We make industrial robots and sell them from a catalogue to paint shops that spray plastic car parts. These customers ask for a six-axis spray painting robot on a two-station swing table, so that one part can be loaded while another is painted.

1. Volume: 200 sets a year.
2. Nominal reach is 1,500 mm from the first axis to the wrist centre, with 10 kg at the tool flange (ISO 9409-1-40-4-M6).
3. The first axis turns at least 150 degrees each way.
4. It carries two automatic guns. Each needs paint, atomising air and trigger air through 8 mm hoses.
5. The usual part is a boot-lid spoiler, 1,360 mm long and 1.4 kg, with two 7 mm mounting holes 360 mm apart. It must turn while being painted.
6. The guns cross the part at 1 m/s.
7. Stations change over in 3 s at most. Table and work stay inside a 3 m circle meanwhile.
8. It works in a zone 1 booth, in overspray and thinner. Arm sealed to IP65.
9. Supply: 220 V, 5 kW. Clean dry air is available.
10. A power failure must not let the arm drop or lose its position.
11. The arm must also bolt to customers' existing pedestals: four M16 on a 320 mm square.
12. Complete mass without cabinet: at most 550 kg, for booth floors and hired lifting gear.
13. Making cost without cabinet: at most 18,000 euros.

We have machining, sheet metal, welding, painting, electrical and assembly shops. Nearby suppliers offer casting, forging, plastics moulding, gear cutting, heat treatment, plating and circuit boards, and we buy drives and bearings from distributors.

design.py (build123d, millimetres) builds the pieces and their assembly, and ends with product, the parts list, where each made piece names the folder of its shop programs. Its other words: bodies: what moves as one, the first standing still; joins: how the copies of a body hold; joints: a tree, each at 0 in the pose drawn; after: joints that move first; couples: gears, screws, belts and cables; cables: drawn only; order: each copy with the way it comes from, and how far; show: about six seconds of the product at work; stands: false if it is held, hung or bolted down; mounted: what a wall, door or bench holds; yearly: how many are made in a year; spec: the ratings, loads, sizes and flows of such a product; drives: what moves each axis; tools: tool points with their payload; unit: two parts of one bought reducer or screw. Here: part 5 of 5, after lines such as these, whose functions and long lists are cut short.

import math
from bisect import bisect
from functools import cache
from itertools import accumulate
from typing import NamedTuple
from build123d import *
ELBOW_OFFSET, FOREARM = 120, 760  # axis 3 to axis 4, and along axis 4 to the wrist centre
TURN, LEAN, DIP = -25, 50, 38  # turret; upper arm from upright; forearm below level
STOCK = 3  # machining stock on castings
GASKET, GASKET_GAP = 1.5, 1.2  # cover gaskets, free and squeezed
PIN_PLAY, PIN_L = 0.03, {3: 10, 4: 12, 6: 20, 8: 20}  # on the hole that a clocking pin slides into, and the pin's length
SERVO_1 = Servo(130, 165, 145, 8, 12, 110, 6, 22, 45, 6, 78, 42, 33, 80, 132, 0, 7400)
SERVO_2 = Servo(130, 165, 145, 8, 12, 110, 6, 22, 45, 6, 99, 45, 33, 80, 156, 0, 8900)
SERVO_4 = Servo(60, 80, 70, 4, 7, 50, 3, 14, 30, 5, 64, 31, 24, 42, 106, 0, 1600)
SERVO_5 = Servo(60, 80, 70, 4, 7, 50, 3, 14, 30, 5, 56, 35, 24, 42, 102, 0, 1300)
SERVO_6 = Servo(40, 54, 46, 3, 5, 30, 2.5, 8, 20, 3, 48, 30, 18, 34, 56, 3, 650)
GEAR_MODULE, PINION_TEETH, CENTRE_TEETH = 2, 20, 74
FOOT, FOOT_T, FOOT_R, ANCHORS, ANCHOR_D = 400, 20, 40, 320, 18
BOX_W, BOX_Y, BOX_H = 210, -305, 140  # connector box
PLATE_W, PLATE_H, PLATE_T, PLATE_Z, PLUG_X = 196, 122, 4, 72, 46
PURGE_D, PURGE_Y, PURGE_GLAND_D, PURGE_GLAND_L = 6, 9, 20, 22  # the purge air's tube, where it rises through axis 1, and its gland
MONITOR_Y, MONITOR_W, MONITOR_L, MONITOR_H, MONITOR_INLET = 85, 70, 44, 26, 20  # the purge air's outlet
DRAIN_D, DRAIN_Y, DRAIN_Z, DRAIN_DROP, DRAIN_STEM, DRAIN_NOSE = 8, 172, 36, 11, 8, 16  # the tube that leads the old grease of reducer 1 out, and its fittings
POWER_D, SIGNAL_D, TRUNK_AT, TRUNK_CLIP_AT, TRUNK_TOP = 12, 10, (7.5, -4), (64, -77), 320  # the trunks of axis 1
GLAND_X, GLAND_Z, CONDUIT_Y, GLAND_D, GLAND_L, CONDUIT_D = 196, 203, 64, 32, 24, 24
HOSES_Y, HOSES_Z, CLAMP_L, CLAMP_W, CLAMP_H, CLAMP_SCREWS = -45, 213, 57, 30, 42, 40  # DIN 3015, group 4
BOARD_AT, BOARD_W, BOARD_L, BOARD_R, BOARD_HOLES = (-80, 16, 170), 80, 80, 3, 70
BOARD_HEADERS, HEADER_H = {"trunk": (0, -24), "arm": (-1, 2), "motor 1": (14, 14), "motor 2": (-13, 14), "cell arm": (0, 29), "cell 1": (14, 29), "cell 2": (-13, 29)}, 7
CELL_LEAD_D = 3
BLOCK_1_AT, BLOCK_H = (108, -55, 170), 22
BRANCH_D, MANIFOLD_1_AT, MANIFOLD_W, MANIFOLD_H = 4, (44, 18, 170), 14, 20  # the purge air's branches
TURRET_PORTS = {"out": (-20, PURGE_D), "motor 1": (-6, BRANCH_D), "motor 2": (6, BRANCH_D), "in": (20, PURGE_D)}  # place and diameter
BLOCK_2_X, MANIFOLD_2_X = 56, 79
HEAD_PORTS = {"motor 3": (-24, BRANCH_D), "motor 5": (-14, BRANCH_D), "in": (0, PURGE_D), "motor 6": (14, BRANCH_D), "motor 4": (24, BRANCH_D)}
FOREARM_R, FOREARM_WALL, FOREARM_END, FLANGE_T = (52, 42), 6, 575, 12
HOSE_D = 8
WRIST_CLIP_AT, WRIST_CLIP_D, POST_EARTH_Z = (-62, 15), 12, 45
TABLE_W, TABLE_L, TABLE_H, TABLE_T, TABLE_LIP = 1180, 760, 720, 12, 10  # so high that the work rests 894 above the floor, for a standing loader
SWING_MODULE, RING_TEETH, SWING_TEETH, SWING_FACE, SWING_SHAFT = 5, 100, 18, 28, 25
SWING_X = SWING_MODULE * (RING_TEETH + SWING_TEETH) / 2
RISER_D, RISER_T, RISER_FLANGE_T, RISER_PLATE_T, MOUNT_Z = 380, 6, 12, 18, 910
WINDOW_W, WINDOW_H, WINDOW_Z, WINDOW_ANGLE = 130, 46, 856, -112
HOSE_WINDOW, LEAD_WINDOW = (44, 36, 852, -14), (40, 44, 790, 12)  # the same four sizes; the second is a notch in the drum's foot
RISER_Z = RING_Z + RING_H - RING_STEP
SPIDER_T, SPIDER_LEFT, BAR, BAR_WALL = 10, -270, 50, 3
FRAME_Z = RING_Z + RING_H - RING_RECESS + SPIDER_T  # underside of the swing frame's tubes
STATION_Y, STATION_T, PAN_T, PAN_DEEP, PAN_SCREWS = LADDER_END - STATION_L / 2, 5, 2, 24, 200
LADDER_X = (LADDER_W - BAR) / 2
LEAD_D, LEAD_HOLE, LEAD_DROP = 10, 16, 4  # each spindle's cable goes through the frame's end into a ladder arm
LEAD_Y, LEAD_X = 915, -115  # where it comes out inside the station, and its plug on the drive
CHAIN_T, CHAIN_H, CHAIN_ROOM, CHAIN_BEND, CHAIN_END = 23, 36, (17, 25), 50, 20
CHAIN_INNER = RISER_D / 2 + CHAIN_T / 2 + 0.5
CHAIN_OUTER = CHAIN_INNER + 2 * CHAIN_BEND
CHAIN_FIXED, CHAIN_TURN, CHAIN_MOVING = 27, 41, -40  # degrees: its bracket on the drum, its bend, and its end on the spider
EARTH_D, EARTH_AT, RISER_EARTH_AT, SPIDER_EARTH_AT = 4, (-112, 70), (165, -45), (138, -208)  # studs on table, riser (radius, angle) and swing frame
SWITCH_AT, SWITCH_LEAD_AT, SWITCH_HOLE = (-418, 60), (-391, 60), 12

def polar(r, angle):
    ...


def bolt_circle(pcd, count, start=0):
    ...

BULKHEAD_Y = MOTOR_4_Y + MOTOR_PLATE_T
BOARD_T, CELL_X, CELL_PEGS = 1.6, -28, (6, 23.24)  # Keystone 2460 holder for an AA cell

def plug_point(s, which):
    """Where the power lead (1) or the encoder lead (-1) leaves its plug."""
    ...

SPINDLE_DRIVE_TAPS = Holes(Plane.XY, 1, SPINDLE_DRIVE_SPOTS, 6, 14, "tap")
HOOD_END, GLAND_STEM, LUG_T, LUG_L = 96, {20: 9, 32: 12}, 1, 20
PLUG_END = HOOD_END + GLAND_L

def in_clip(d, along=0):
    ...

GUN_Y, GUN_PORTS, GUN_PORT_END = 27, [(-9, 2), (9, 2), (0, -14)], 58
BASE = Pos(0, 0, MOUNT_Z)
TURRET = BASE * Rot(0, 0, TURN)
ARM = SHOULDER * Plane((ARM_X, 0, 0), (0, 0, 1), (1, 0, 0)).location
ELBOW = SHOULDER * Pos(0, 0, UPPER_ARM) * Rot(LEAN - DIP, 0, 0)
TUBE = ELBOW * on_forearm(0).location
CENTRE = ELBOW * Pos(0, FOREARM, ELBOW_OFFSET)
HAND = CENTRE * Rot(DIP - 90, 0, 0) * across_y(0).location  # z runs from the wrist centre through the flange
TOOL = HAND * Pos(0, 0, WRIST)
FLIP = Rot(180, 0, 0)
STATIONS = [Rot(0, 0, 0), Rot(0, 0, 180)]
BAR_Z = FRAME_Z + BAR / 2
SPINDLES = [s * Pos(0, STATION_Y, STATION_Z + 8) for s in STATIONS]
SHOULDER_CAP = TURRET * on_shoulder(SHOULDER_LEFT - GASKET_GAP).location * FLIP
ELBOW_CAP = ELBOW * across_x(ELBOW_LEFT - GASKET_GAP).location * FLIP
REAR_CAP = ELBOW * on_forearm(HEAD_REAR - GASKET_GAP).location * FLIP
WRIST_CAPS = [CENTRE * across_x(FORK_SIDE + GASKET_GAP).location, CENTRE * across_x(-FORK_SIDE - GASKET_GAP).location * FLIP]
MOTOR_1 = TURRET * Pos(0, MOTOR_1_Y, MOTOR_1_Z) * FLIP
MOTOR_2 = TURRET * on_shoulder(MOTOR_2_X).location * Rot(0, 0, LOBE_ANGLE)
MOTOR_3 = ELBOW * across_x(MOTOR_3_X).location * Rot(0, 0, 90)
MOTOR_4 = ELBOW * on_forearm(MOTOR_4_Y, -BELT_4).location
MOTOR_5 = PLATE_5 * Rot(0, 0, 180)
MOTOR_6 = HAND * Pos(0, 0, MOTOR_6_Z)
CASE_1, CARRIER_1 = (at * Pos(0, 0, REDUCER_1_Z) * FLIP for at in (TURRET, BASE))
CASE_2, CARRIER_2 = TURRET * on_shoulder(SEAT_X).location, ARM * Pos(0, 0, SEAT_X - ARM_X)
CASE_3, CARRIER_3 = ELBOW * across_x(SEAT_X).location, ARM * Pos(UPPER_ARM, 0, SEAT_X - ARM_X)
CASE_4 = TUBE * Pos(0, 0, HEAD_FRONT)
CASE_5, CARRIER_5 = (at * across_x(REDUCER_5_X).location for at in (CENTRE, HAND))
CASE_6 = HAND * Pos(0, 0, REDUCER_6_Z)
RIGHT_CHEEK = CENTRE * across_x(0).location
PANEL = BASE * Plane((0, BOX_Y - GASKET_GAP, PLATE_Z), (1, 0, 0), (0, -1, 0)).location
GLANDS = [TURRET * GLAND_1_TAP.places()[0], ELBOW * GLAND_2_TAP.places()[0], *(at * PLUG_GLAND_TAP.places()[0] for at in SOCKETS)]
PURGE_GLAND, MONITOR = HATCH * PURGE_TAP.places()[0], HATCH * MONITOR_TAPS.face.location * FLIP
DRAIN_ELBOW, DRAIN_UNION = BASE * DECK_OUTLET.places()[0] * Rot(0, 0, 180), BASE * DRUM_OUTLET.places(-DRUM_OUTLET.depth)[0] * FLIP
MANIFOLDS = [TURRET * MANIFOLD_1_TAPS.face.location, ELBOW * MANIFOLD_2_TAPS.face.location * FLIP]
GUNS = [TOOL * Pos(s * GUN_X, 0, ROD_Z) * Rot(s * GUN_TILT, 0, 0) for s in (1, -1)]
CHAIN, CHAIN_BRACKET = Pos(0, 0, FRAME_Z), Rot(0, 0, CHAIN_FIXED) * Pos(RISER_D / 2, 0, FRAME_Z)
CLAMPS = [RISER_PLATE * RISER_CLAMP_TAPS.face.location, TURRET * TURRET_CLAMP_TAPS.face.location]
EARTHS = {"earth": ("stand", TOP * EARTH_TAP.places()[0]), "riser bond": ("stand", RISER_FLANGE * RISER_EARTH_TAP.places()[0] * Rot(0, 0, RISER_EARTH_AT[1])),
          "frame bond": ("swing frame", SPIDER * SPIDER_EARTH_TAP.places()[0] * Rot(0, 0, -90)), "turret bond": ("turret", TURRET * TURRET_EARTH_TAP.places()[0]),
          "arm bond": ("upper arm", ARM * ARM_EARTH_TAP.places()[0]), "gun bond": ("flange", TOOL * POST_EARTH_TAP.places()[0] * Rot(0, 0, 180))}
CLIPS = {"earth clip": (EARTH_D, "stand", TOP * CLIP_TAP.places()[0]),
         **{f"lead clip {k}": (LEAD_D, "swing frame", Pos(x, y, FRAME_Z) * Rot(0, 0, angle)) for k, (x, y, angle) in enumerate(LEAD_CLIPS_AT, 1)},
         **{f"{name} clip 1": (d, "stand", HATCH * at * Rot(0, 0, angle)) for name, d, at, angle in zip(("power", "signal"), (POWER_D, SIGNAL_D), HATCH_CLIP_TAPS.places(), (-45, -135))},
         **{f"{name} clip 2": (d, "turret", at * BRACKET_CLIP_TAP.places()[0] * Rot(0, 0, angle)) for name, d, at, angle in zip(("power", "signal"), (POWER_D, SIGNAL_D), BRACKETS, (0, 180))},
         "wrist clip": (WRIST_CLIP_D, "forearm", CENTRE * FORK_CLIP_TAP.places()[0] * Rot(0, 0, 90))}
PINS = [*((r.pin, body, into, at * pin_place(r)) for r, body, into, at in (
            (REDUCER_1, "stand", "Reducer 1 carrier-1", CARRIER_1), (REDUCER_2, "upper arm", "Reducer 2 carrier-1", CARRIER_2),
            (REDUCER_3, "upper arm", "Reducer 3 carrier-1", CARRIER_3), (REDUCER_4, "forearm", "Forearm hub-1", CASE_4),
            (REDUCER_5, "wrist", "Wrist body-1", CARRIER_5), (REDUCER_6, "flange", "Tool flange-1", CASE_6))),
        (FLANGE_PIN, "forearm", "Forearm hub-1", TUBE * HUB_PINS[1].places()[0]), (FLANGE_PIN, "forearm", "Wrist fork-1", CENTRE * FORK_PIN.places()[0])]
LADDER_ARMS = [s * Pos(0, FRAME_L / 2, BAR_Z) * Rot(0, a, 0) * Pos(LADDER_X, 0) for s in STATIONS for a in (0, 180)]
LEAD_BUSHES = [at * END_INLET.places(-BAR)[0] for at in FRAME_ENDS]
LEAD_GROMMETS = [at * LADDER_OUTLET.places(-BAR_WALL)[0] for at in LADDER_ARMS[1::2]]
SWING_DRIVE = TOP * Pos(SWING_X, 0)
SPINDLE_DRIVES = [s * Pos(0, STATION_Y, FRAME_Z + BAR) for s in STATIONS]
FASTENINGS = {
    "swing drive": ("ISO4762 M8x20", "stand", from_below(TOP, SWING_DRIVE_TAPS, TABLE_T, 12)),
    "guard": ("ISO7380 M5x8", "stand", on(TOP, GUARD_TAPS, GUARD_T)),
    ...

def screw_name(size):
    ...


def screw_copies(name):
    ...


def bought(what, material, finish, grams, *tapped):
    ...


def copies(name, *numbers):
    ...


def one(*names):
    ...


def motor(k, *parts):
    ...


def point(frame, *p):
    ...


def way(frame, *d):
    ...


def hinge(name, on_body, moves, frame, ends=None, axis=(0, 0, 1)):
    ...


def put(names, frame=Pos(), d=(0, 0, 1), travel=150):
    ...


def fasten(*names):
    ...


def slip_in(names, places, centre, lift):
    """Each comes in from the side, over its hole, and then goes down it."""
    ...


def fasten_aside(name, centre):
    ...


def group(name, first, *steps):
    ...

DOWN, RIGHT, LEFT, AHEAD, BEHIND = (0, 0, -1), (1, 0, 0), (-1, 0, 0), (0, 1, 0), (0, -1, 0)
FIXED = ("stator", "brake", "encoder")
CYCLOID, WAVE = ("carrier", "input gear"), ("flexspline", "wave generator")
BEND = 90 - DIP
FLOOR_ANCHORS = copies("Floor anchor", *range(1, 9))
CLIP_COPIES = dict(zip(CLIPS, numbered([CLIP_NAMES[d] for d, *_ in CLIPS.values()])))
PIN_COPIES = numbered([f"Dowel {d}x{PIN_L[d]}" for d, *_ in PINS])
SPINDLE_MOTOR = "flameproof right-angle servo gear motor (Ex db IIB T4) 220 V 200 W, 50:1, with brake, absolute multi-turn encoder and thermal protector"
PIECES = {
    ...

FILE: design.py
    "Spindle drive": bought(SPINDLE_MOTOR, "aluminium", "black paint", 3200, SPINDLE_DRIVE_TAPS), "Spindle drive shaft": bought(SPINDLE_MOTOR, "steel", "steel", 600),
    "Proximity switch": bought("inductive proximity switch NAMUR, Ex ia, 8 mm range", "PBT-GF30", "red plastic", 40),
    "Workpiece": {**bought("car spoiler to be painted", "ABS", "#4a5878 paint", 1400), "prop": True},
    "Floor anchor": bought("wedge anchor M12 with washer and nut", "steel", "zinc steel", 45),
    **{f"Washer M{d}": {"bought": f"ISO7089 M{d}"} for d in (8, 10, 16)},
    **{f"Dowel {size}": {"bought": f"ISO2338 {size}"} for size in ("12x30", "6x12", "6x16", *(f"{d}x{length}" for d, length in PIN_L.items()))},
    **{screw_name(size): {"bought": size, "finish": "blackened steel" if size.startswith(("ISO4026", "ISO4762 M16")) else "zinc steel"} for size, _, _ in FASTENINGS.values()},
}

BODIES = {
    "stand": one("Table top"),
    "swing frame": [*one("Slewing ring outer", "Spider"), *copies("Ladder arm", 1, 2, 3, 4), *copies("Lead bush", 1, 2), *copies("Lead grommet", 1, 2), *copies("Rivet nut", *range(1, 9)),
                    *one("Flag", "Stop dog", "Cable chain", "Chain guide"),
                    *(c for n in ("Frame side", "Frame end", "Station end", "Rung", "Station plate", "Station pan", "Spindle drive", "Earthing ring") for c in copies(n, 1, 2))],
    "swing pinion": one("Swing drive shaft", "Swing pinion", "Retaining washer"),
    **{f"spindle {k}": [*(f"{n}-{k}" for n in ("Spindle drive shaft", "Spindle", "Fixture rod", "Fixture bar", "Workpiece")), *copies("Dowel 6x16", 2 * k - 1, 2 * k)] for k in (1, 2)},
    "turret": [*one("Turret", "Hood", "Hood gasket", "Shoulder cover", "Shoulder gasket", "Stop buffer", "Encoder board", "Plug block", "Reducer 1 case",
                    "Reducer 2 case", "Centre bearing outer", "Oil seal 1", "Oil seal 2", "Reducer 1 O-ring", "Reducer 2 O-ring", "Hood strip", "Stop pin", "Turret manifold"),
               *one("Conduit fitting", "Input bearing 2 outer", "Circlip 2"), "Hose clamp-2", *copies("Trunk bracket", 1, 2), *copies("Main motor O-ring", 1, 2), *motor(1, *FIXED), *motor(2, *FIXED)],
    "input 1": ["Reducer 1 centre gear-1", *copies("Centre bearing inner", 1, 2)],
    "rotor 1": [*motor(1, "rotor"), "Pinion-1"],
    "rotor 2": [*motor(2, "rotor"), *one("Reducer 2 input gear", "Input bearing 2 inner")],
    "upper arm": [*one("Upper arm", "Reducer 2 carrier", "Reducer 3 carrier"), *copies("Washer M10", *range(1, 9)), *copies("Washer M8", *range(1, 9))],
    "elbow": [*one("Elbow housing", "Elbow cover", "Elbow gasket", "Rear cover", "Rear gasket", "Reducer 3 case", "Reducer 4 case", "Oil seal 3", "Reducer 3 O-ring",
                   "Input bearing 3 outer", "Circlip 3", "Motor 3 O-ring", "Motor plate 4", "Belt 4", "Head manifold"), "Plug block-2", "Conduit fitting-2", *motor(3, *FIXED), *motor(4, *FIXED)],
    "rotor 3": [*motor(3, "rotor"), *one("Reducer 3 input gear", "Input bearing 3 inner")],
    "input 4": one("Reducer 4 wave generator", "Hollow pulley"),
    "rotor 4": [*motor(4, "rotor"), "Pulley-1"],
    "forearm": [*one("Reducer 4 flexspline", "Forearm hub", "Cable guide", "Forearm tube", "Wrist fork", "Trunnion", "Wrist bearing inner", "Reducer 5 case", "Motor plate 5",
                     "Belt 5"), *copies("Wrist cover", 1, 2), *copies("Wrist gasket", 1, 2), *motor(5, *FIXED)],
    "input 5": one("Reducer 5 wave generator", "Plain pulley"),
    "rotor 5": [*motor(5, "rotor"), "Pulley-2"],
    "wrist": [*one("Wrist body", "Reducer 5 flexspline", "Wrist bearing outer", "Motor adaptor", "Nose cap", "Reducer 6 case"), *motor(6, *FIXED)],
    "rotor 6": [*motor(6, "rotor"), "Reducer 6 wave generator-1"],
    "flange": [*one("Reducer 6 flexspline", "Tool flange", "Dowel 6x12", "Gun post", "Gun rod"), *copies("Spray gun", 1, 2)],
}
for name, (_, body, _) in FASTENINGS.items():
    BODIES[body] += screw_copies(name)
for k, (body, _) in enumerate(EARTHS.values(), 1):
    BODIES[body] += [f"Earth lug-{k}", f"Toothed washer-{k}"]
for copy, (_, body, *_) in [*zip(CLIP_COPIES.values(), CLIPS.values()), *zip(PIN_COPIES, PINS)]:
    BODIES[body].append(copy)

# The stand is MIG welded, with fillets; the upper rails and the station plates are also stitched to the other pieces that they touch
WELDS = [
    *((f"Leg-{k}", other) for k in (1, 2, 3, 4) for other in ("Table top-1", f"Foot pad-{k}")),
    *((f"Long rail-{k + low}", f"Leg-{leg}") for low in (0, 2) for k, legs in ((1, (3, 4)), (2, (1, 2))) for leg in legs),
    *((f"Short rail-{k + low}", f"Leg-{leg}") for low in (0, 2) for k, legs in ((1, (2, 3)), (2, (1, 4))) for leg in legs),
    *((f"Short rail-{k}", other) for k in (5, 6) for other in ("Long rail-1", "Long rail-2", "Table top-1", "Ring bed-1")),
    ("Riser drum-1", "Riser flange-1"), ("Riser drum-1", "Riser plate-1"),
    *((f"Frame side-{a}", f"Frame end-{b}") for a in (1, 2) for b in (1, 2)),
    *((copy, "Spider-1") for copy in ("Frame side-2", *copies("Frame end", 1, 2), *one("Chain guide", "Stop dog"))),
    ("Flag-1", "Frame side-1"), *((f"Stop post-{k}", "Table top-1") for k in (1, 2)),
    *((f"Ladder arm-{2 * k - side}", f"{n}-{k}") for k in (1, 2) for side in (0, 1) for n in ("Frame end", "Station end", "Rung", "Station plate")),
]
PRESSED = [
    ("Dowel 12x30-1", "Riser plate-1"), ("Dowel 12x30-2", "Riser plate-1"), ("Dowel 6x12-1", "Gun post-1"), ("Cable guide-1", "Forearm hub-1"), ("Stop pin-1", "Turret-1"),
    ("Oil seal 1-1", "Turret-1"), ("Oil seal 2-1", "Turret-1"), ("Oil seal 3-1", "Elbow housing-1"),
    *((copy, "Reducer 1 centre gear-1") for copy in copies("Centre bearing inner", 1, 2)), ("Wrist bearing outer-1", "Wrist body-1"),
    ("Input bearing 2 outer-1", "Turret-1"), ("Input bearing 3 outer-1", "Elbow housing-1"), *((copy, pin[2]) for copy, pin in zip(PIN_COPIES, PINS)),
    *((f"Dowel 6x16-{k}", f"Fixture bar-{(k + 1) // 2}") for k in (1, 2, 3, 4)),
]


def unit(k, *parts):
    return one(*(f"Reducer {k} {part}" for part in ("case", *parts)))


def earthed(name, travel=30):
    k, at = list(EARTHS).index(name) + 1, EARTHS[name][1]
    return [put(f"Earth lug-{k}", at, travel=travel), put(f"Toothed washer-{k}", at, travel=travel), *fasten(name)]


def clipped(*names, travel=20):
    return [step for name in names for step in (put(CLIP_COPIES[name], CLIPS[name][2], travel=travel), *fasten(name))]


def pinned(k):
    return put(PIN_COPIES[k - 1], PINS[k - 1][3], travel=15)


def lid(name, frame, screw_set, copy=1, travel=110):
    return [put(f"{name} gasket-{copy}", frame, travel=travel), put(f"{name} cover-{copy}", frame, travel=travel), *fasten(screw_set)]


# Machined faces that are screwed together without a gasket or O-ring get flange sealant. Each belt is hung on its motor's pulley, and slides onto the other with the motor.
# Cables and hoses are pulled in, and the reducers greased, before each cover goes on; these steps are not listed
ORDER = [
    group("bed", "Ring bed-1", put(copies("Short rail", 5, 6), d=DOWN)),
    group("table", "Table top-1", put(copies("Leg", 1, 2, 3, 4), d=DOWN), put(copies("Long rail", 1, 2), d=DOWN, travel=TABLE_H), put(copies("Short rail", 1, 2), d=DOWN, travel=TABLE_H),
          put("@bed", d=DOWN, travel=TABLE_H),
          put(copies("Long rail", 3, 4), d=DOWN), put(copies("Short rail", 3, 4), d=DOWN), put(copies("Foot pad", 1, 2, 3, 4), d=DOWN), put(copies("Stop post", 1, 2)),
          put(one("Swing drive", "Swing drive shaft"), d=DOWN, travel=TABLE_H + 60), fasten("swing drive"), earthed("earth", TABLE_H + 10), clipped("earth clip", travel=TABLE_H + 10),
          put(copies("Swing buffer", 1, 2), travel=40), fasten("swing stop 1", "swing stop 2")),
    group("swing frame", "Spider-1", put("Frame side-2"), put(copies("Frame end", 1, 2)), put("Frame side-1"), put(one("Flag", "Stop dog"), d=DOWN), put("Chain guide-1"),
          put(copies("Ladder arm", 1, 2, 3, 4)), put([*copies("Rung", 1, 2), *copies("Station end", 1, 2)]), put(copies("Station plate", 1, 2)),
          [put(f"Lead bush-{k}", at, travel=60) for k, at in enumerate(LEAD_BUSHES, 1)], [put(f"Lead grommet-{k}", at, travel=12) for k, at in enumerate(LEAD_GROMMETS, 1)],
          [put(copies("Rivet nut", 2 * k - 1, 2 * k), at, RIGHT, 20) for k, at in enumerate(LADDER_ARMS, 1)],
          *(put([f"Spindle drive-{k}", f"Spindle drive shaft-{k}"], d=DOWN) for k in (1, 2)), put(copies("Earthing ring", 1, 2), travel=50), fasten("spindle drives"),
          put(copies("Station pan", 1, 2), d=DOWN), fasten("pans right", "pans left"), earthed("frame bond", 80), clipped(*(f"lead clip {k}" for k in (1, 2, 3, 4)), travel=60)),
    group("riser", "Riser flange-1", put("Riser drum-1"), put("Riser plate-1"), put(copies("Dowel 12x30", 1, 2)), earthed("riser bond", 150),
          put("Chain bracket-1", CHAIN_BRACKET, RIGHT, 60), fasten("chain bracket"), put("Hose clamp-1", CLAMPS[0], travel=20), fasten("riser clamp")),
    group("centre gear", "Reducer 1 centre gear-1", put(one("Centre bearing inner", "Centre bearing outer"), travel=20),
          put(["Centre bearing inner-2", "Centre bearing outer-2"], d=DOWN, travel=20)),
    group("reducer 1", unit(1, "carrier"), put("Reducer 1 O-ring-1"), pinned(1)),
    group("motor 1", motor(1), put("Main motor O-ring-1", MOTOR_1), put("Pinion-1", MOTOR_1), fasten("pinion")),
    group("reducer 2", unit(2, "carrier"), put("Reducer 2 O-ring-1", CASE_2, DOWN), pinned(2)),
    group("motor 2", motor(2), put("Main motor O-ring-2", MOTOR_2), put("Reducer 2 input gear-1", MOTOR_2), fasten("input 2")),
    group("bottom cover", "Bottom cover-1", put("Cable gland-1", d=DOWN, travel=20), clipped("power clip 1", "signal clip 1")),
    group("stop", "Stop pin-1", put("Stop buffer-1", travel=110)),
    *(group(f"bracket {k}", f"Trunk bracket-{k}", clipped(name)) for k, name in enumerate(("power clip 2", "signal clip 2"), 1)),
    group("base", "Turret-1", put("Oil seal 1-1", d=DOWN), put("@centre gear", d=DOWN), put("@reducer 1", d=DOWN), fasten("case 1"),
          put("@stop", d=DOWN), fasten("lashings"), put("Base-1", d=DOWN), fasten("carrier 1", "deck plugs", "grease outlet"), put("Cable tube-1", d=DOWN, travel=180),
          fasten("cable tube"), {"put": ["Grease union-1"], "path": [[0, -12, 0], [0, 0, -8], [0, -24, 0], [0, 0, -60]]}, put("Grease elbow-1", d=DOWN, travel=60),
          put("Bottom gasket-1", d=DOWN), put("@bottom cover", d=DOWN), fasten("bottom cover"), put("Connector gasket-1", PANEL), put("Connector plate-1", PANEL),
          fasten("connector plate"), put(one("Socket", "Signal socket"), PANEL), fasten("sockets")),
    group("reducer 3", unit(3, "carrier"), put("Reducer 3 O-ring-1", CASE_3, DOWN), pinned(3)),
    group("motor 3", motor(3), put("Motor 3 O-ring-1", MOTOR_3), put("Reducer 3 input gear-1", MOTOR_3), fasten("input 3")),
    group("reducer 4", unit(4, *WAVE), put("Hollow pulley-1", CASE_4, DOWN), fasten("hollow pulley")),
    group("motor 4", motor(4), put("Motor plate 4-1", MOTOR_4), fasten("motor 4"), put("Pulley-1", MOTOR_4), fasten("pulley 1"), {"put": ["Belt 4-1"], "in_place": "opened"}),
    group("hub", "Forearm hub-1", pinned(4), pinned(7), put("Cable guide-1", TUBE, DOWN)),
    group("elbow", "Elbow housing-1", put("Oil seal 3-1", CASE_3, travel=80), put(one("Input bearing 3 inner", "Input bearing 3 outer"), CASE_3, travel=80),
          put("Circlip 3-1", CASE_3, travel=80), put("@reducer 3", CASE_3), fasten("case 3"), put("@motor 3", ELBOW, LEFT, 330), fasten("motor 3", "grease 3a", "grease 3b"), put("@reducer 4", CASE_4), fasten("case 4"),
          put("@motor 4", ELBOW, BEHIND), fasten("plate 4"), put("Plug block-2", ELBOW, BEHIND), fasten("block 2"), put("Head manifold-1", ELBOW, BEHIND), fasten("manifold 2"),
          put("Conduit fitting-2", GLANDS[1]), put("@hub", TUBE), fasten("hub"), lid("Elbow", ELBOW_CAP, "elbow cover")),
    group("reducer 5", unit(5, *WAVE), put("Plain pulley-1", CASE_5, DOWN), fasten("pulley 3")),
    group("motor 5", motor(5), put("Motor plate 5-1", MOTOR_5), fasten("motor 5"), put("Pulley-2", MOTOR_5), fasten("pulley 2"), {"put": ["Belt 5-1"], "in_place": "opened"}),
    group("wrist body", "Wrist body-1", pinned(5), put(one("Wrist bearing inner", "Wrist bearing outer"), HAND, RIGHT)),
    group("axis 6", motor(6), put("Motor adaptor-1", HAND), fasten("motor 6"), put("Reducer 6 wave generator-1", HAND), fasten("input 6"),
          put(unit(6, "flexspline"), HAND)),
    group("tool flange", "Tool flange-1", pinned(6)),
    group("forearm", "Wrist fork-1", pinned(8), put("@wrist body", CENTRE, AHEAD), put("@reducer 5", CENTRE, LEFT), fasten("case 5", "carrier 5"), put("Trunnion-1", CENTRE, RIGHT),
          fasten("trunnion"), put("@motor 5", CENTRE, LEFT), fasten("plate 5"), put("@axis 6", HAND), put("Nose cap-1", HAND),
          fasten("case 6"), put("@tool flange", HAND), fasten("tool flange"), put("Forearm tube-1", CENTRE, BEHIND), fasten_aside("forearm collar", CENTRE), clipped("wrist clip")),
    *(group(f"fixture {k}", f"Fixture bar-{k}", put(copies("Dowel 6x16", 2 * k - 1, 2 * k), travel=20)) for k in (1, 2)),
    group("gun post", "Gun post-1", put("Dowel 6x12-1", TOOL, DOWN, 20)),
    {"put": ["@table"]}, put(FLOOR_ANCHORS, travel=30), put(one("Slewing ring inner", "Slewing ring outer")), put("Swing pinion-1"),
    put("Retaining washer-1"), *fasten("swing pinion"), put("Gear guard-1"), *fasten("guard"), put(copies("Proximity switch", 1, 2)), *fasten("switch"),
    put(copies("Switch grommet", 1, 2), travel=30), put("@swing frame"), *fasten("spider"), put("@riser"), *fasten("riser"),
    {"put": ["Cable chain-1"], "path": [[0, 0, 55], [300, 0, 0]]}, *fasten("chain end"),
    put("@base"), *slip_in(copies("Washer M16", 1, 2, 3, 4), FASTENINGS["anchors"][2], BASE, 10), *fasten_aside("anchors", BASE),
    {"put": ["Purge monitor-1"], "path": [[0, 0, -300], [0, 500, 0]]}, *fasten("monitor"),
    put("@motor 1", travel=320), *fasten("motor 1", "grease 1"), put("Oil seal 2-1", CASE_2, travel=90), put(one("Input bearing 2 inner", "Input bearing 2 outer"), CASE_2, travel=90),
    put("Circlip 2-1", CASE_2, travel=90), put("@reducer 2", CASE_2), *fasten("case 2"), put("@motor 2", TURRET, LEFT, 420), *fasten("motor 2", "grease 2a", "grease 2b"),
    {"put": ["Encoder board-1"], "path": [[0, 0, 20], [10 * v for v in way(TURRET, *RIGHT)], [0, 0, 260]]},
    put(one("Plug block", "Turret manifold"), travel=280), *fasten("board", "block 1", "manifold 1"),
    put("@bracket 1", travel=280), put("@bracket 2", travel=280), *fasten("brackets"),
    put("Conduit fitting-1", GLANDS[0]), put("Hose clamp-2", CLAMPS[1], travel=20), *fasten("turret clamp"), *earthed("turret bond"),
    put("Upper arm-1", ARM), put(copies("Washer M10", *range(1, 9)), ARM), *fasten("carrier 2"), *earthed("arm bond", 120),
    put("@elbow", ARM, DOWN), put(copies("Washer M8", *range(1, 9)), ARM), *fasten("carrier 3", "hub plugs"), put("@forearm", TUBE), *fasten_aside("forearm root", TUBE),
    *lid("Wrist", WRIST_CAPS[0], "wrist cover 1"), *lid("Wrist", WRIST_CAPS[1], "wrist cover 2", 2), *lid("Rear", REAR_CAP, "rear cover"),
    *lid("Shoulder", SHOULDER_CAP, "shoulder cover"), put("Hood strip-1", travel=200), put("Hood gasket-1", travel=200), put("Hood-1", travel=200), *fasten("hood"),
    put(one("Plug", "Signal plug"), PANEL, travel=40), put(copies("Conduit fitting", 3, 4), PANEL, travel=20),
    put("@gun post", TOOL, travel=20), *fasten("gun post"), *earthed("gun bond"), put("Gun rod-1", TOOL, RIGHT, 170), *fasten("gun rod"),
    put("Spray gun-1", TOOL, RIGHT, 110), put("Spray gun-2", TOOL, LEFT, 110), *fasten("gun 1", "gun 2"),
    *(step for k, at in enumerate(SPINDLES, 1) for step in (
        put(f"Spindle-{k}", travel=50), *fasten(f"spindle {k}"), put(f"Fixture rod-{k}", at, AHEAD, 400), *fasten(f"fixture rod {k}"), put(f"@fixture {k}", travel=30),
        *fasten(f"fixture bar {k}"), put(f"Workpiece-{k}", travel=30))),
]

# ================================================================== cables and hoses
def course(bend, *legs):
    """A way through rounded corners, as (body, point, heading); each leg is (body, frame, corner, ...)."""
    spots = [(body, (frame * Pos(*p)).position) for body, frame, *points in legs for p in points]
    headings = [(b - a).normalized() for (_, a), (_, b) in zip(spots, spots[1:])]
    out = [(*spots[0], headings[0])]
    for (body, p), a, b in zip(spots[1:], headings, headings[1:]):
        reach = bend * math.tan(math.radians(a.get_angle(b)) / 2)
        out += [(body, p - a * reach, a), (body, p + b * reach, b)]
    return [*out, (*spots[-1], headings[-1])]


def held(body, frame, p, heading):
    """A tie or fitting at the end of a free loop."""
    return [(body, (frame * Pos(*p)).position, Vector(way(frame, *heading)))]


def beside(path, across, r, angle=0):
    """The same way, r to the side."""
    out, last = [], path[0][2]
    across = (across - last * across.dot(last)).normalized().rotate(Axis((0, 0, 0), last), angle)
    for body, p, heading in path:
        across -= (last + heading) * (across.dot(heading) / (1 + last.dot(heading)))
        out.append((body, p + across * r, last := heading))
    return out


def cable(d, finish, path):
    return {"d": d, "finish": finish, "through": [[body, [round(v, 2) for v in p], [round(v, 4) for v in heading]] for body, p, heading in path]}


def lead(d, finish, *legs):
    return cable(d, finish, course(3.1 * d, *legs))


def seen_from(frame, p):
    return tuple((frame.inverse() * Pos(p)).position)


BLACK, POWER, SIGNAL, EARTHED, WHITE, BLUE = "black rubber", "orange plastic", "grey plastic", "green yellow plastic", "white plastic", "light blue plastic"
FLOOR, PANEL_Y = Pos(), BOX_Y - GASKET_GAP - PLATE_T
EXIT_X, EXIT_Y = 420, -760  # where cables and hoses leave for the cabinet and the paint supply
TIE_ARM, TIE_FOREARM, TIE_COLLAR = 335, 430, 545


def floor_way(lane, d):
    return (150 + lane, -560 + lane / 2, d / 2), (EXIT_X + lane, EXIT_Y + lane, d / 2)


def floor_conduit(plug_x, back_x, window_x, lane):
    z, y = MOUNT_Z + PLATE_Z, PANEL_Y - PLUG_END
    return lead(CONDUIT_D, BLACK, ("stand", FLOOR, (plug_x, y, z), (plug_x, y - 85, z), (back_x, y - 85, WINDOW_Z), (window_x, -240, WINDOW_Z), (window_x, -20, WINDOW_Z),
                                   (window_x, -20, 185), (50 + lane, -390, 150), *floor_way(lane, CONDUIT_D)))


def base_trunk(name, finish, side, *end):
    """Between its clips on the bottom cover and in the turret it has a slack loop and a high arch: over 700 mm for the 165 degrees of axis 1."""
    (d, _, low_clip), (_, _, high_clip) = CLIPS[f"{name} clip 1"], CLIPS[f"{name} clip 2"]
    z, low, rise_at = PLATE_Z - 22, seen_from(BASE, (low_clip * Pos(*in_clip(d))).position)[2], (side * TRUNK_AT[0], TRUNK_AT[1])
    x, y, high = seen_from(TURRET, (high_clip * Pos(*in_clip(d))).position)
    return lead(d, finish, ("stand", BASE, (side * PLUG_X, PANEL_Y + 12, z), (side * PLUG_X, -280, z), (side * 40, -228, 31), (side * 28, -150, 31)),
                ("stand", low_clip, in_clip(d, -20 * side), in_clip(d, 78 * side)), ("stand", BASE, (side * 110, 70, low), (*rise_at, low)),
                ("turret", BASE, (*rise_at, TRUNK_TOP)), ("turret", TURRET, (x, y, TRUNK_TOP), (x, y, high - 16), *end))


def on_block_1(u, v, lift=0):
    return BLOCK_1_AT[0] + u, BLOCK_1_AT[1] + v, BLOCK_1_AT[2] + BLOCK_H + lift


def on_board(header, lift=0):
    return BOARD_AT[0] + BOARD_HEADERS[header][0], BOARD_AT[1] + BOARD_HEADERS[header][1], BOARD_AT[2] + BOARD_T + HEADER_H + lift


def on_block_2(u, v, lift=0):
    return BLOCK_2_X + u, BULKHEAD_Y - STOCK - BLOCK_H - lift, ELBOW_OFFSET + v


def from_plug(s, which, out=0, along=0):
    x, y, z = plug_point(s, which)
    return x + out, y, z + along


# From the turret's fitting over the shoulder hub, up the inside of the upper arm, and over the elbow hub to the head's fitting.
ARM_RUN = course(80, ("turret", GLANDS[0], (0, 0, GLAND_L), (0, 0, 132)), ("upper arm", ARM, (34, 0, 146), (140, 0, 60), (438, 0, 54), (526, 0, 138)),
                 ("elbow", GLANDS[1], (0, 0, 206), (0, 0, GLAND_L)))


def arm_trunk(finish, side, *start):
    run = beside(ARM_RUN[::-1], Vector(way(ELBOW, 0, 0, 1)), 4.5 * side)[::-1]
    first, last = seen_from(TURRET, run[0][1]), seen_from(ELBOW, run[-1][1])
    return cable(8, finish, course(25, ("turret", TURRET, *start, (132, *first[1:]), first)) + run[1:-1]
                 + course(25, ("elbow", ELBOW, last, (BLOCK_2_X, *last[1:]), on_block_2(0, 4.5 * side))))


def from_port(k, name, *lifts):
    """Points over a port of the turret's manifold (1) or the head's (2)."""
    body, ports = (("turret", TURRET_PORTS), ("elbow", HEAD_PORTS))[k - 1]
    return body, MANIFOLDS[k - 1], *((0, ports[name][0], MANIFOLD_H + lift) for lift in lifts)


def purge_supply():
    """From the cabinet up axis 1, and in a high arch to the turret's manifold."""
    return lead(PURGE_D, BLUE, ("stand", FLOOR, *floor_way(84, PURGE_D)[::-1], (100, -190, PURGE_D / 2), (0, PURGE_Y, 60)), ("turret", BASE, (0, PURGE_Y, 260)), from_port(1, "in", 70, 0))


def purge_link():
    """From there through the conduit to the head's manifold."""
    run = beside(ARM_RUN[::-1], Vector(way(ELBOW, *AHEAD)), 6.5)[::-1]
    first, last, bend = seen_from(TURRET, run[0][1]), seen_from(ELBOW, run[-1][1]), 3.1 * PURGE_D
    return cable(PURGE_D, BLUE, course(bend, from_port(1, "out", 0, 48), ("turret", TURRET, (100, 96, 226), (150, *first[1:]), first)) + run[1:-1]
                 + course(bend, ("elbow", ELBOW, last, (MANIFOLD_2_X, *last[1:])), from_port(2, "in", 0)))


def wrist_branch(name, s, *end):
    """From the head's manifold through axis 4, beside the four leads."""
    x, z = -8.2, ELBOW_OFFSET + 2.1 * s
    return course(3.1 * BRANCH_D, from_port(2, name, 0, 53), ("elbow", ELBOW, (12, -42, z), (x, -42, z)), ("forearm", CENTRE, (x, -270, 2.1 * s), (-16, -205, 6 * s)), *end)


def wrist_lead(u, s, *end):
    """From the head's plug block through axis 4; u and s say which socket, and which quarter of the guide."""
    x, z, lift = -3.5 * u, 3.5 * s, 33 + 4 * u
    return course(15.5, ("elbow", ELBOW, on_block_2(6 * u, 13.5 * s), on_block_2(6 * u, 13.5 * s, lift), (x, on_block_2(0, 0, lift)[1], ELBOW_OFFSET + z)), *end)


# From their clip the leads of motor 6 lie in a loose coil of a turn and a half under the right cover, which winds up and down with axis 5: (x, radius, angle)
WRIST_COIL = course(18, ("forearm", CLIPS["wrist clip"][2], in_clip(WRIST_CLIP_D, 14)),
                    ("forearm", CENTRE, *((x, *polar(r, a)) for x, r, a in ((76.1, 32.3, 60), (70, 32, 0), (67, 32, -60), (70, 32, -120), (78, 32, -180), (86.5, 30, -240)))),
                    ("wrist", CENTRE, *((x, *polar(r, a)) for x, r, a in ((86.5, 29, -300), (82, 25, -362), (72, 17, -432), (56, 6, -490), (38, 0, 0))),
                     (plug_point(SERVO_6, 1)[0], 0, 0)))


def motor_6_lead(finish, s):
    across = Vector(way(MOTOR_6, *AHEAD))
    coil, plug = beside(WRIST_COIL[::-1], across, 2.55 * s)[::-1], beside(WRIST_COIL[-1:], across, plug_point(SERVO_6, s)[1])
    x, y, z = seen_from(CENTRE, coil[0][1])
    return cable(5, finish, wrist_lead(1, s, ("forearm", CENTRE, (-3.5, -205, 3.5 * s), (-3.5, -158, 13 * s), (36, -158, 14 * s), (56, -143, 18 * s), (81, -140, 14 * s),
                                              (x, y - 14, z), (x, y, z))) + coil[1:-1] + plug)

def motor_6_branch():
    """With the leads through their clip, coil and trunnion, and then forward along a corner of the motor."""
    coil = beside(WRIST_COIL[::-1], Vector(way(MOTOR_6, *AHEAD)), 3.8, -90)[::-1]
    x, y, z = seen_from(CENTRE, coil[0][1])
    return cable(BRANCH_D, BLUE, wrist_branch("motor 6", 1, ("forearm", CENTRE, (-16, -155, 25), (40, -153, 26), (56, -130, 29), (x, -116, z), (x, y, z)))
                 + coil[1:-2] + course(3.1 * BRANCH_D, ("wrist", HAND, (35, 0, 5.5), (22.2, 0, 8), (22, 17, 15), (18.5, 19, 28), (18.5, 19, 44))))


def cell_lead(header, lift, servo, motor_at, reach, along, *way_round):
    """From its own plug on the board to the back-up pins of an encoder's plug."""
    return lead(CELL_LEAD_D, BLUE, ("turret", TURRET, on_board(header), on_board(header, lift), *way_round),
                ("turret", motor_at, from_plug(servo, -1, reach, along), from_plug(servo, -1, 0, along)))


def arm_cell_lead():
    """From its own plug through the conduit to the head's plug block."""
    run = beside(ARM_RUN[::-1], Vector(way(ELBOW, *BEHIND)), 6)[::-1]
    first, last, bend = seen_from(TURRET, run[0][1]), seen_from(ELBOW, run[-1][1]), 3.1 * CELL_LEAD_D
    return cable(CELL_LEAD_D, BLUE, course(bend, ("turret", TURRET, on_board("cell arm"), on_board("cell arm", 24), (-50, 54, 204), (90, 52, 208), (132, *first[1:]), first))
                 + run[1:-1] + course(bend, ("elbow", ELBOW, last, (BLOCK_2_X - 8, *last[1:]), on_block_2(-8, 0))))


def round_about(body, r, z, angles, centre=(0, 0)):
    """Points on a level arc; it runs clockwise if the angles fall."""
    ahead = math.copysign(90, angles[-1] - angles[0])
    return [(body, Vector(*centre, z) + Vector(*polar(r, a)), Vector(*polar(1, a + ahead))) for a in angles]


# The hoses stay outside the robot. They rise in the riser, leave by its window, and pass the clamp on its plate. From there to the turret's clamp
# they lie in a free loop of 750 mm, enough for axis 1 to either end. Then they go up the arms
LOOP_R, LOOP_Z, LOOP_TO, BUNDLE_R, BUNDLE_BEND = 224, MOUNT_Z + 58, 46, 1.6 * HOSE_D, 36
IN_CLAMP = [(0, v, CLAMP_H / 2) for v in (-CLAMP_W / 2, CLAMP_W / 2)]
ON_ARM = course(200, ("upper arm", ARM, (150, 62, 136), (TIE_ARM - 40, 58, 103), (TIE_ARM + 50, 58, 104), (TIE_ARM + 110, 66, 128)))
HANGING = held("forearm", ELBOW, (55, TIE_FOREARM + 32, 20), (0, 0.2, -1))
HOSE_RUN = [*course(BUNDLE_BEND - 1, ("stand", FLOOR, *floor_way(110, 2 * BUNDLE_R)[::-1], (130, -190, BUNDLE_R), (36, -8, 80), (36, -8, HOSE_WINDOW[2]),
                                      (FOOT / 2 + CLAMP_H / 2, HOSES_Y, HOSE_WINDOW[2])), ("stand", CLAMPS[0], IN_CLAMP[1])),
            *round_about("stand", LOOP_R, LOOP_Z, (2, LOOP_TO)),
            *held("stand", Rot(0, 0, LOOP_TO), (LOOP_R, BUNDLE_BEND, LOOP_Z + BUNDLE_BEND), (0, 0, 1)),
            *round_about("turret", LOOP_R, LOOP_Z + 2 * BUNDLE_BEND, (LOOP_TO, 12, TURN + 4)),
            *course(BUNDLE_BEND, ("turret", CLAMPS[1], *IN_CLAMP)), *held("turret", TURRET, (296, 40, 400), (0.4, 0.8, 0.45)), *ON_ARM,
            *course(90, ("elbow", ELBOW, (300, -70, 150), (190, -50, 185), (105, 10, 195), (88, 60, 208))),
            *held("forearm", ELBOW, (58, TIE_FOREARM, ELBOW_OFFSET), (0, 0.5, -1)), *HANGING]


def hanging_loop(u, v, *end):
    return course(90 - v, ("flange", ELBOW, (48 + u, 478 + v, -162 + v), (15 + 1.6 * u, 635, -220 + v)), ("flange", *end))


def hose(k):
    """Paint, atomising air and trigger air for each gun."""
    x, z = GUN_PORTS[(2, 1, 0, 1, 0, 2)[k]]
    return cable(HOSE_D, WHITE, beside(HOSE_RUN[::-1], Vector(way(ELBOW, *RIGHT)), HOSE_D + 0.1, 60 * k - 60)[::-1]
                 + hanging_loop(*polar(22, 60 - 60 * k), GUNS[k // 3], (x, 150, z), (x, GUN_PORT_END, z)))


def tape(body, p, heading):
    """Black tape wound round the hoses."""
    ring, r = Plane(p, z_dir=heading), BUNDLE_R + 0.5
    return cable(2.5, BLACK, [(body, ring.from_local_coords((*polar(r, 90 * k), 0.6 * k - 6)), ring.from_local_coords((*polar(1, 90 * k + 90), 0)) - p) for k in range(21)])


def tie(body, frame, ring, tail=0):
    """A cable tie round a link, and round the hoses where they lie on it; tail: how far its end stands out."""
    points = [(frame * Pos(*p)).position for p in ring]
    path = [(body, p, (points[(k + 1) % len(points)] - points[k - 1]).normalized()) for k, p in enumerate(points)]
    _, start, heading = path[0]
    return cable(2.5, WHITE, [(body, start - heading * tail, heading)] * (tail > 0) + path + path[:1])


def through_chain(place, *start):
    """From inside the riser, by its notch and through the cable chain; place: how high the cable lies there."""
    z, bend_centre = FRAME_Z + place, polar(CHAIN_INNER + CHAIN_BEND, CHAIN_TURN)
    return [*course(31, *start, ("stand", FLOOR, (150, -8, z)), ("stand", CHAIN_BRACKET, (CHAIN_T / 2 + 0.5, -36, place), (CHAIN_T / 2 + 0.5, 0, place))),
            *round_about("swing frame", CHAIN_BEND, z, [CHAIN_TURN + a for a in (180, 90, 0)], bend_centre),
            *round_about("swing frame", CHAIN_OUTER, z, ((CHAIN_TURN + CHAIN_MOVING) / 2, CHAIN_MOVING))]


def off_chain(place, reach):
    return "swing frame", CHAIN * Rot(0, 0, CHAIN_MOVING), (CHAIN_OUTER, -CHAIN_END, place), (CHAIN_OUTER, -CHAIN_END - reach, place)


def spindle_lead(k, reach, *way_round):
    """From the chain into the frame's end, along the floor of a ladder arm, and out to the drive inside the station."""
    place, rise_at, x, z, low = CHAIN_PLACES[k], (72 + 20 * k, -42 - 14 * k), -LADDER_X - 9, BAR_Z - LEAD_DROP, FRAME_Z + BAR_WALL + LEAD_D / 2
    rise = ("stand", FLOOR, *floor_way(150 + 12 * k, LEAD_D)[::-1], (170 + 18 * k, -180, LEAD_D / 2), (*rise_at, 60), (*rise_at, FRAME_Z + place))
    return cable(LEAD_D, BLACK, through_chain(place, rise)
                 + course(31, off_chain(place, reach), *way_round,
                          ("swing frame", STATIONS[k], (-LADDER_X, 300, z), (x, 400, low), (x, 780, low), (x, 860, BAR_Z), (x, LEAD_Y, BAR_Z), (LEAD_X, LEAD_Y, BAR_Z),
                           (LEAD_X, STATION_Y - 36, BAR_Z))))


def lug_tail(name, *reaches):
    body, at = EARTHS[name]
    return body, at, *((0, LUG_L + reach, 3) for reach in reaches)


def switch_lead(s, *on_floor):
    return lead(4, BLUE, ("stand", s, (SWITCH_AT[0] + 9, SWITCH_AT[1], TABLE_H + 16), (*SWITCH_LEAD_AT, TABLE_H + 16), (*SWITCH_LEAD_AT, 200)), ("stand", FLOOR, *on_floor))


CHAIN_PLACES = [(CHAIN_H - CHAIN_ROOM[1]) / 2 + up for up in (5.1, 15.2, 22.6)]  # both spindles' cables, and the earth wire
LEAD_LIES = in_clip(LEAD_D)[2]

# Supply, all from the cabinet, which stands outside the booth and is left out:
#   220 V three-phase, 5 kVA, behind a 20 A breaker and an earth-leakage trip, to nine servo drives:
#     axes 1 and 2 take 8 and 10 A (30 A peak), axis 3 4 A (12), axes 4 to 6 2.8, 1.6 and 1 A (8.4, 4.8 and 3), the swing 4 A, the spindles 1.6 A each.
#   24 V, fused at 8 A, to the nine brakes, through relays on the brake board: one for the arm's six, one for each of the table's.
#   5 V, 1 A, from the drives to the encoders, on only while the arm is purged.
#   3.6 V from a lithium cell on the encoder board, which keeps the arm's turn counts. It is the only circuit alive before the purge, and is intrinsically safe:
#     a 220 ohm 1 W resistor limits it to 18 mA and 0.07 W, two diodes bar charging, and it has plugs and a return of its own, 2 mm from all else, and blue leads
#     to the encoders of motors 1 and 2 and to the head's plug block.
#     The cells of the table's encoders are in the cabinet.
#   8 V, through isolating barriers, to the purge monitor and the two proximity switches (blue leads).
#   Clean air at 0.3 MPa, from the purge controller, by the 6 mm tube (blue) to the two manifolds, and by a restrictor into each floor conduit.
#   The stop buttons, the booth's door, the purge controller, a pilot loop through each plug and the nine motors' thermal protectors open a two-channel safety relay.
#     Buttons, door and protectors stop the axes on their ramps, and then take the torque off and let the brakes close; purge and pilots cut all power at once.
# The booth is zone 1. The arm's housings, the plugs' hoods and the floor conduits are one pressurised enclosure (Ex pxb, IEC 60079-2). Each motor has a 4 mm branch
#   to the far end of its bay, and each branch and conduit gives 18 l/min. The air flows back past motors, blocks and board, and from the conduits through the hoods
#   and the connector box, to the monitor under the bottom cover: 144 l/min through 34 l, and five changes in 41 s round motor 2, the largest of the dead ends.
#   The controller switches the arm on after five minutes of this flow, and off below 50 Pa. The table's three drives are flameproof. No paint enters a housing.
# Each proximity switch sees the flag at one end of the swing. Through the safety relay it frees the spindle that then faces the robot; the other stays braked,
#   and the swing starts only when both encoders say that the work lies crosswise. So no work turns near the conduits.
# The right plug (orange trunk) has 40 A contacts for axes 1 and 2, 16 A for axes 3 and 4 and the brakes, 10 A for axes 5 and 6 and the thermal protectors,
#   and earth on its frame. The left one carries the encoders (grey).
# Each trunk is a sleeved bundle of thin-walled cores, good for 360 degrees of twist a metre, and drawn as one cable
# The power trunk ends at the turret's plug block, the encoder trunk at the encoder board; motors 1 and 2 hang on these.
# Two trunks go on, in the conduit, to the head's plug block for motors 3 to 6.
# The swing drive has leads under the table, and each spindle drive a hybrid cable that crosses the swing in the cable chain.
# Each of these power cables has an earth core, and a 6 mm2 earth wire from the cabinet ends on a stud under the table top. No bearing is an earth path:
#   such wires go from the riser, which is bolted to the table, through the chain to the swing frame, from the turret to the upper arm, and among the hoses
#   from the cabinet to the gun post; a brush ring earths each spindle.
CABLES = [
    floor_conduit(PLUG_X, -44, -36, 30), floor_conduit(-PLUG_X, -146, -84, 0),
    base_trunk("power", POWER, 1, on_block_1(0, 22.5, 14), on_block_1(0, 22.5)),
    base_trunk("signal", SIGNAL, -1, on_board("trunk", 20), on_board("trunk")),
    lead(8, POWER, ("turret", MOTOR_1, from_plug(SERVO_1, 1), from_plug(SERVO_1, 1, 42)), ("turret", TURRET, on_block_1(6, -22.5, 40), on_block_1(6, -22.5))),
    lead(6, SIGNAL, ("turret", MOTOR_1, from_plug(SERVO_1, -1), from_plug(SERVO_1, -1, 22)), ("turret", TURRET, (87, 0, 297), on_board("motor 1", 100), on_board("motor 1"))),
    lead(8, POWER, ("turret", MOTOR_2, from_plug(SERVO_2, 1), from_plug(SERVO_2, 1, 30)),
         ("turret", TURRET, (-78, 132, 228), (-78, 62, 240), (50, 46, 276), on_block_1(-6, -4.5, 84), on_block_1(-6, -4.5))),
    lead(6, SIGNAL, ("turret", MOTOR_2, from_plug(SERVO_2, -1), from_plug(SERVO_2, -1, 24)), ("turret", TURRET, (-100, 118, 250), on_board("motor 2", 72), on_board("motor 2"))),
    cell_lead("cell 1", 94, SERVO_1, MOTOR_1, 22, 7, (87, 6, 290)), cell_lead("cell 2", 62, SERVO_2, MOTOR_2, 31, -7, (-100, 115, 243)), arm_cell_lead(),
    cable(CONDUIT_D, BLACK, ARM_RUN),
    arm_trunk(POWER, 1, on_block_1(6, -4.5), on_block_1(6, -4.5, 44), (132, -20, 236), (84, 46, 200)),
    arm_trunk(SIGNAL, -1, on_board("arm"), on_board("arm", 56), (-36, 24, 230), (10, 52, 222)),
    *(lead(5, finish, ("elbow", ELBOW, on_block_2(6 * s, -22.5), on_block_2(6 * s, -22.5, 24 + 4 * s), (12, -15 - 4 * s, 80), (-42, -7 * s, 80), (-42, -7 * s, 47), (-134, -7 * s, 47)))
      for finish, s in ((POWER, 1), (SIGNAL, -1))),
    *(lead(5, finish, ("elbow", ELBOW, on_block_2(6 * s, 22.5), on_block_2(6 * s, 22.5, 87)), ("elbow", MOTOR_4, from_plug(SERVO_4, s, 24), from_plug(SERVO_4, s)))
      for finish, s in ((POWER, 1), (SIGNAL, -1))),
    *(cable(5, finish, wrist_lead(-1, s, ("forearm", CENTRE, (3.5, -165.6, 4.6 * s)), ("forearm", MOTOR_5, from_plug(SERVO_5, s, 15.6), from_plug(SERVO_5, s))))
      for finish, s in ((POWER, 1), (SIGNAL, -1))),
    motor_6_lead(POWER, 1), motor_6_lead(SIGNAL, -1), purge_supply(), purge_link(),
    lead(BRANCH_D, BLUE, from_port(1, "motor 1", 0, 26), ("turret", TURRET, (75, -24, 216), (75, -132, 216), (75, -132, 284))),
    lead(BRANCH_D, BLUE, from_port(1, "motor 2", 0, 50), ("turret", TURRET, (-10, 64, 240), (-92, 60, 220), (-110, 118, 222), (-222, 124, 226))),
    lead(BRANCH_D, BLUE, from_port(2, "motor 3", 0, 44), ("elbow", ELBOW, (30, -33, 84), (-42, -17, 84), (-42, -17, 47), (-152, -17, 47))),
    lead(BRANCH_D, BLUE, from_port(2, "motor 4", 0, 36), ("elbow", ELBOW, (50, -40, 157), (-40, -60, 157), (-76, -76, 152))),
    cable(BRANCH_D, BLUE, wrist_branch("motor 5", -1, ("forearm", CENTRE, (-18, -158, -20), (-24, -140, -37), (-30, -98, -37)))), motor_6_branch(),
    lead(DRAIN_D, WHITE, ("stand", DRAIN_ELBOW, (0, DRAIN_NOSE, DRAIN_DROP), (0, DRAIN_NOSE + 20, DRAIN_DROP)), ("stand", DRAIN_UNION, (0, 0, DRAIN_NOSE + 20), (0, 0, DRAIN_NOSE))),
    lead(4, BLUE, ("stand", MONITOR, (0, 0, MONITOR_H), (0, 0, MONITOR_H + 24)), ("stand", FLOOR, (-20, 70, MOUNT_Z - 110), (-20, 70, 2), (60, -190, 2), *floor_way(72, 4))),
    *(hose(k) for k in range(6)),
    tie("upper arm", ARM, [(TIE_ARM, *p) for p in ((77, 24), (75, 50), (73, 92), (70, 111), (58, 118), (30, 112), (-25, 100), (-54, 92), (-70, 74), (-75, 50), (-76, 22),
                                                   (-69, 9), (-50, 5.5), (-25, 5.5), (25, 5.5), (52, 5.5), (70, 10))], 60),
    tie("forearm", TUBE, [(*p, TIE_FOREARM) for p in ((72.5, 0), (66, 27), (45, 36), *(polar(47, a) for a in range(60, 301, 20)), (45, -36), (66, -27))]),
    tie("forearm", TUBE, [(*p, TIE_COLLAR) for p in bolt_circle(2 * FOREARM_R[1] + 3.5, 18)]),
    *(tape("upper arm", ON_ARM[0][1] + ON_ARM[0][2] * along, ON_ARM[0][2]) for along in (8, 70)), tape(*HANGING[0]),
    spindle_lead(0, 24.5, ("swing frame", CHAIN, (145, -228, LEAD_LIES), (-250, -228, LEAD_LIES), (-250, 150, LEAD_LIES), (-LADDER_X, 205, BAR / 2 - LEAD_DROP))), spindle_lead(1, 21),
    *(lead(d, BLACK, ("stand", FLOOR, (SWING_X + 54, y, TABLE_H - 216), (SWING_X + 100, y, TABLE_H - 216), (SWING_X + 100, y, 104), (SWING_X + 110 + y, -90, d / 2), (330 + y, -400, d / 2), *floor_way(186 + y, d)))
      for d, y in ((8, 7), (6, -7))),
    switch_lead(STATIONS[0], (*SWITCH_LEAD_AT, 2), (-100, -420, 2), *floor_way(-30, 4)), switch_lead(STATIONS[1], (440, -110, 2), (360, -400, 2), *floor_way(204, 4)),
    lead(EARTH_D, EARTHED, ("stand", FLOOR, *floor_way(-20, 4)[::-1], (-60, -440, 2), (EARTH_AT[0], EARTH_AT[1] - 56, 2)), lug_tail("earth", 36, 0)),
    cable(EARTH_D, EARTHED, through_chain(CHAIN_PLACES[2], lug_tail("riser bond", 0, 19), ("stand", FLOOR, (140, -58, FRAME_Z + CHAIN_PLACES[2])))
          + course(13, off_chain(CHAIN_PLACES[2], 7), ("swing frame", CHAIN, (198, -214, CHAIN_PLACES[2])), lug_tail("frame bond", 10, 0))),
    lead(EARTH_D, EARTHED, lug_tail("turret bond", 0, 14), ("turret", TURRET, (300, 40, 260)), ("upper arm", ARM, (-24, 20, 134)), lug_tail("arm bond", 15, 0)),
    cable(EARTH_D, EARTHED, HOSE_RUN + hanging_loop(0, 0, *lug_tail("gun bond", 130, 0)[1:])),
]

product = {
    "name": "Six-axis spray painting robot on a two-station swing table",
    "yearly": 200,
    "pieces": PIECES,
    "bodies": BODIES,
    "joins": [*([a, b, "weld"] for a, b in WELDS), *([a, b, "press"] for a, b in PRESSED), *([f"Workpiece-{k}", f"Fixture bar-{k}", "rests"] for k in (1, 2)),
              *([f"Rivet nut-{k}", f"Ladder arm-{(k + 1) // 2}", "crimp"] for k in range(1, 9)), ["Hood strip-1", "Turret-1", "glue"]],
    "joints": [
        hinge("axis 1", "stand", "turret", CASE_1 * FLIP, [-165 - TURN, 165 - TURN]),
        hinge("axis 2", "turret", "upper arm", CASE_2, [-70 - LEAN, 95 - LEAN], DOWN),
        hinge("axis 3", "upper arm", "elbow", CASE_3, [-75 - DIP + LEAN, 85 - DIP + LEAN], DOWN),
        hinge("axis 4", "elbow", "forearm", CASE_4, [-180, 180]),
        hinge("axis 5", "forearm", "wrist", RIGHT_CHEEK, [-115 - BEND, 115 - BEND], DOWN),
        hinge("axis 6", "wrist", "flange", CASE_6, [-360, 360]),
        hinge("swing", "stand", "swing frame", Pos(0, 0, RISER_Z), [0, 180]),
        hinge("spindle 1", "swing frame", "spindle 1", SPINDLE_DRIVES[0]),
        {**hinge("spindle 2", "swing frame", "spindle 2", SPINDLE_DRIVES[1]), "after": {"swing": 180}},
        hinge("swing pinion", "stand", "swing pinion", SWING_DRIVE),
        hinge("input 1", "turret", "input 1", CASE_1 * FLIP), hinge("rotor 1", "turret", "rotor 1", MOTOR_1 * FLIP),
        hinge("rotor 2", "turret", "rotor 2", MOTOR_2), hinge("rotor 3", "elbow", "rotor 3", MOTOR_3),
        hinge("input 4", "elbow", "input 4", CASE_4), hinge("rotor 4", "elbow", "rotor 4", MOTOR_4),
        hinge("input 5", "forearm", "input 5", CASE_5 * FLIP), hinge("rotor 5", "forearm", "rotor 5", MOTOR_5),
        hinge("rotor 6", "wrist", "rotor 6", MOTOR_6),
    ],
    "couples": [
        {"follows": "input 1", "drive": "axis 1", "ratio": -32.54, "between": one("Reducer 1 centre gear", "Reducer 1 carrier"), "unit": True},
        {"follows": "rotor 1", "drive": "input 1", "ratio": -CENTRE_TEETH / PINION_TEETH, "between": one("Pinion", "Reducer 1 centre gear")},
        {"follows": "rotor 2", "drive": "axis 2", "ratio": -121, "between": one("Reducer 2 input gear", "Reducer 2 carrier"), "unit": True},
        {"follows": "rotor 3", "drive": "axis 3", "ratio": 108, "between": one("Reducer 3 input gear", "Reducer 3 carrier"), "unit": True},
        {"follows": "input 4", "drive": "axis 4", "ratio": -80, "between": one("Reducer 4 wave generator", "Reducer 4 flexspline"), "unit": True},
        {"follows": "rotor 4", "drive": "input 4", "between": ["Hollow pulley-1", "Pulley-1"], "belt": "Belt 4-1"},
        {"follows": "input 5", "drive": "axis 5", "ratio": -80, "between": one("Reducer 5 wave generator", "Reducer 5 flexspline"), "unit": True},
        {"follows": "rotor 5", "drive": "input 5", "between": ["Plain pulley-1", "Pulley-2"], "belt": "Belt 5-1"},
        {"follows": "rotor 6", "drive": "axis 6", "ratio": -50, "between": one("Reducer 6 wave generator", "Reducer 6 flexspline"), "unit": True},
        {"follows": "swing pinion", "drive": "swing", "ratio": -RING_TEETH / SWING_TEETH, "between": one("Swing pinion", "Slewing ring outer")},
    ],
    # Axis 4: (1.27 N m less the unit's drag of 0.5) x 80 x 0.8 = 49 N m; its peak is the reducer's. With 10 kg at the gun rod its bearing takes 143 N m of tilt
    # at rest, and is good for 258: at that load the controller ramps axes 1 to 3 over 0.9 s, stops included, which gives 248 with all three at once.
    # A stop by the brakes alone gives 344, under a quarter of the bearing's static rating.
    "drives": [
        *({"joint": f"axis {k}", "by": motor(k, "stator", "rotor"), "rated": rated, "peak": peak, "speed": speed, "brake": True}
          for k, rated, peak, speed in ((1, 490, 1225, 148), (2, 600, 1500, 148), (3, 205, 610, 167), (4, 49, 137, 225), (5, 22, 43, 225), (6, 11, 33, 360))),
        {"joint": "swing", "by": one("Swing drive", "Swing drive shaft"), "rated": 420, "peak": 1260, "speed": 80, "brake": True},
        *({"joint": f"spindle {k}", "by": [f"Spindle drive-{k}", f"Spindle drive shaft-{k}"], "rated": 22, "peak": 66, "speed": 360, "brake": True} for k in (1, 2)),
    ],
    "tools": [{"on": "Tool flange-1", "at": point(TOOL, 0, 0, 0), "payload_kg": 10}],
    "cables": CABLES,
    # It would stand by its own weight, but is anchored against the torque of an emergency stop.
    "stands": False,
    "mounted": [*FLOOR_ANCHORS, *copies("Foot pad", 1, 2, 3, 4)],
    "order": ORDER,
    "show": [
        {"move": {"axis 1": -5, "axis 2": -16, "axis 3": 20, "axis 5": -4}, "seconds": 0.8},
        {"move": {"axis 1": 55, "axis 4": 30, "axis 6": 60}, "seconds": 1.4},
        {"move": {"axis 1": 25, "axis 2": -26, "axis 3": 36, "axis 4": -30, "axis 5": -35, "axis 6": -90, "spindle 1": 180}, "seconds": 1.4},
        {"move": {"axis 1": 0, "axis 2": -45, "axis 3": 25, "axis 4": 0, "axis 5": 10, "axis 6": 0}, "seconds": 0.8},
        {"move": {"swing": 180}, "seconds": 2.3},
        {"move": {"spindle 2": 180}, "seconds": 0.7},
    ],
    "spec": {"grams": 430000, "volts": 220, "watts": 5000, "ip": 65, "mates": [["Tool flange-1", "PCD 40"], ["Base-1", "holes 320"]],
             "flows": [{"of": "paint", "bar": 3, "in": point(at, GUN_PORTS[0][0], GUN_PORT_END - 2, GUN_PORTS[0][1]), "out": point(at, 0, GUN_Y, 32)} for at in GUNS]},  # each gun's needle valve and air ways are left out
}
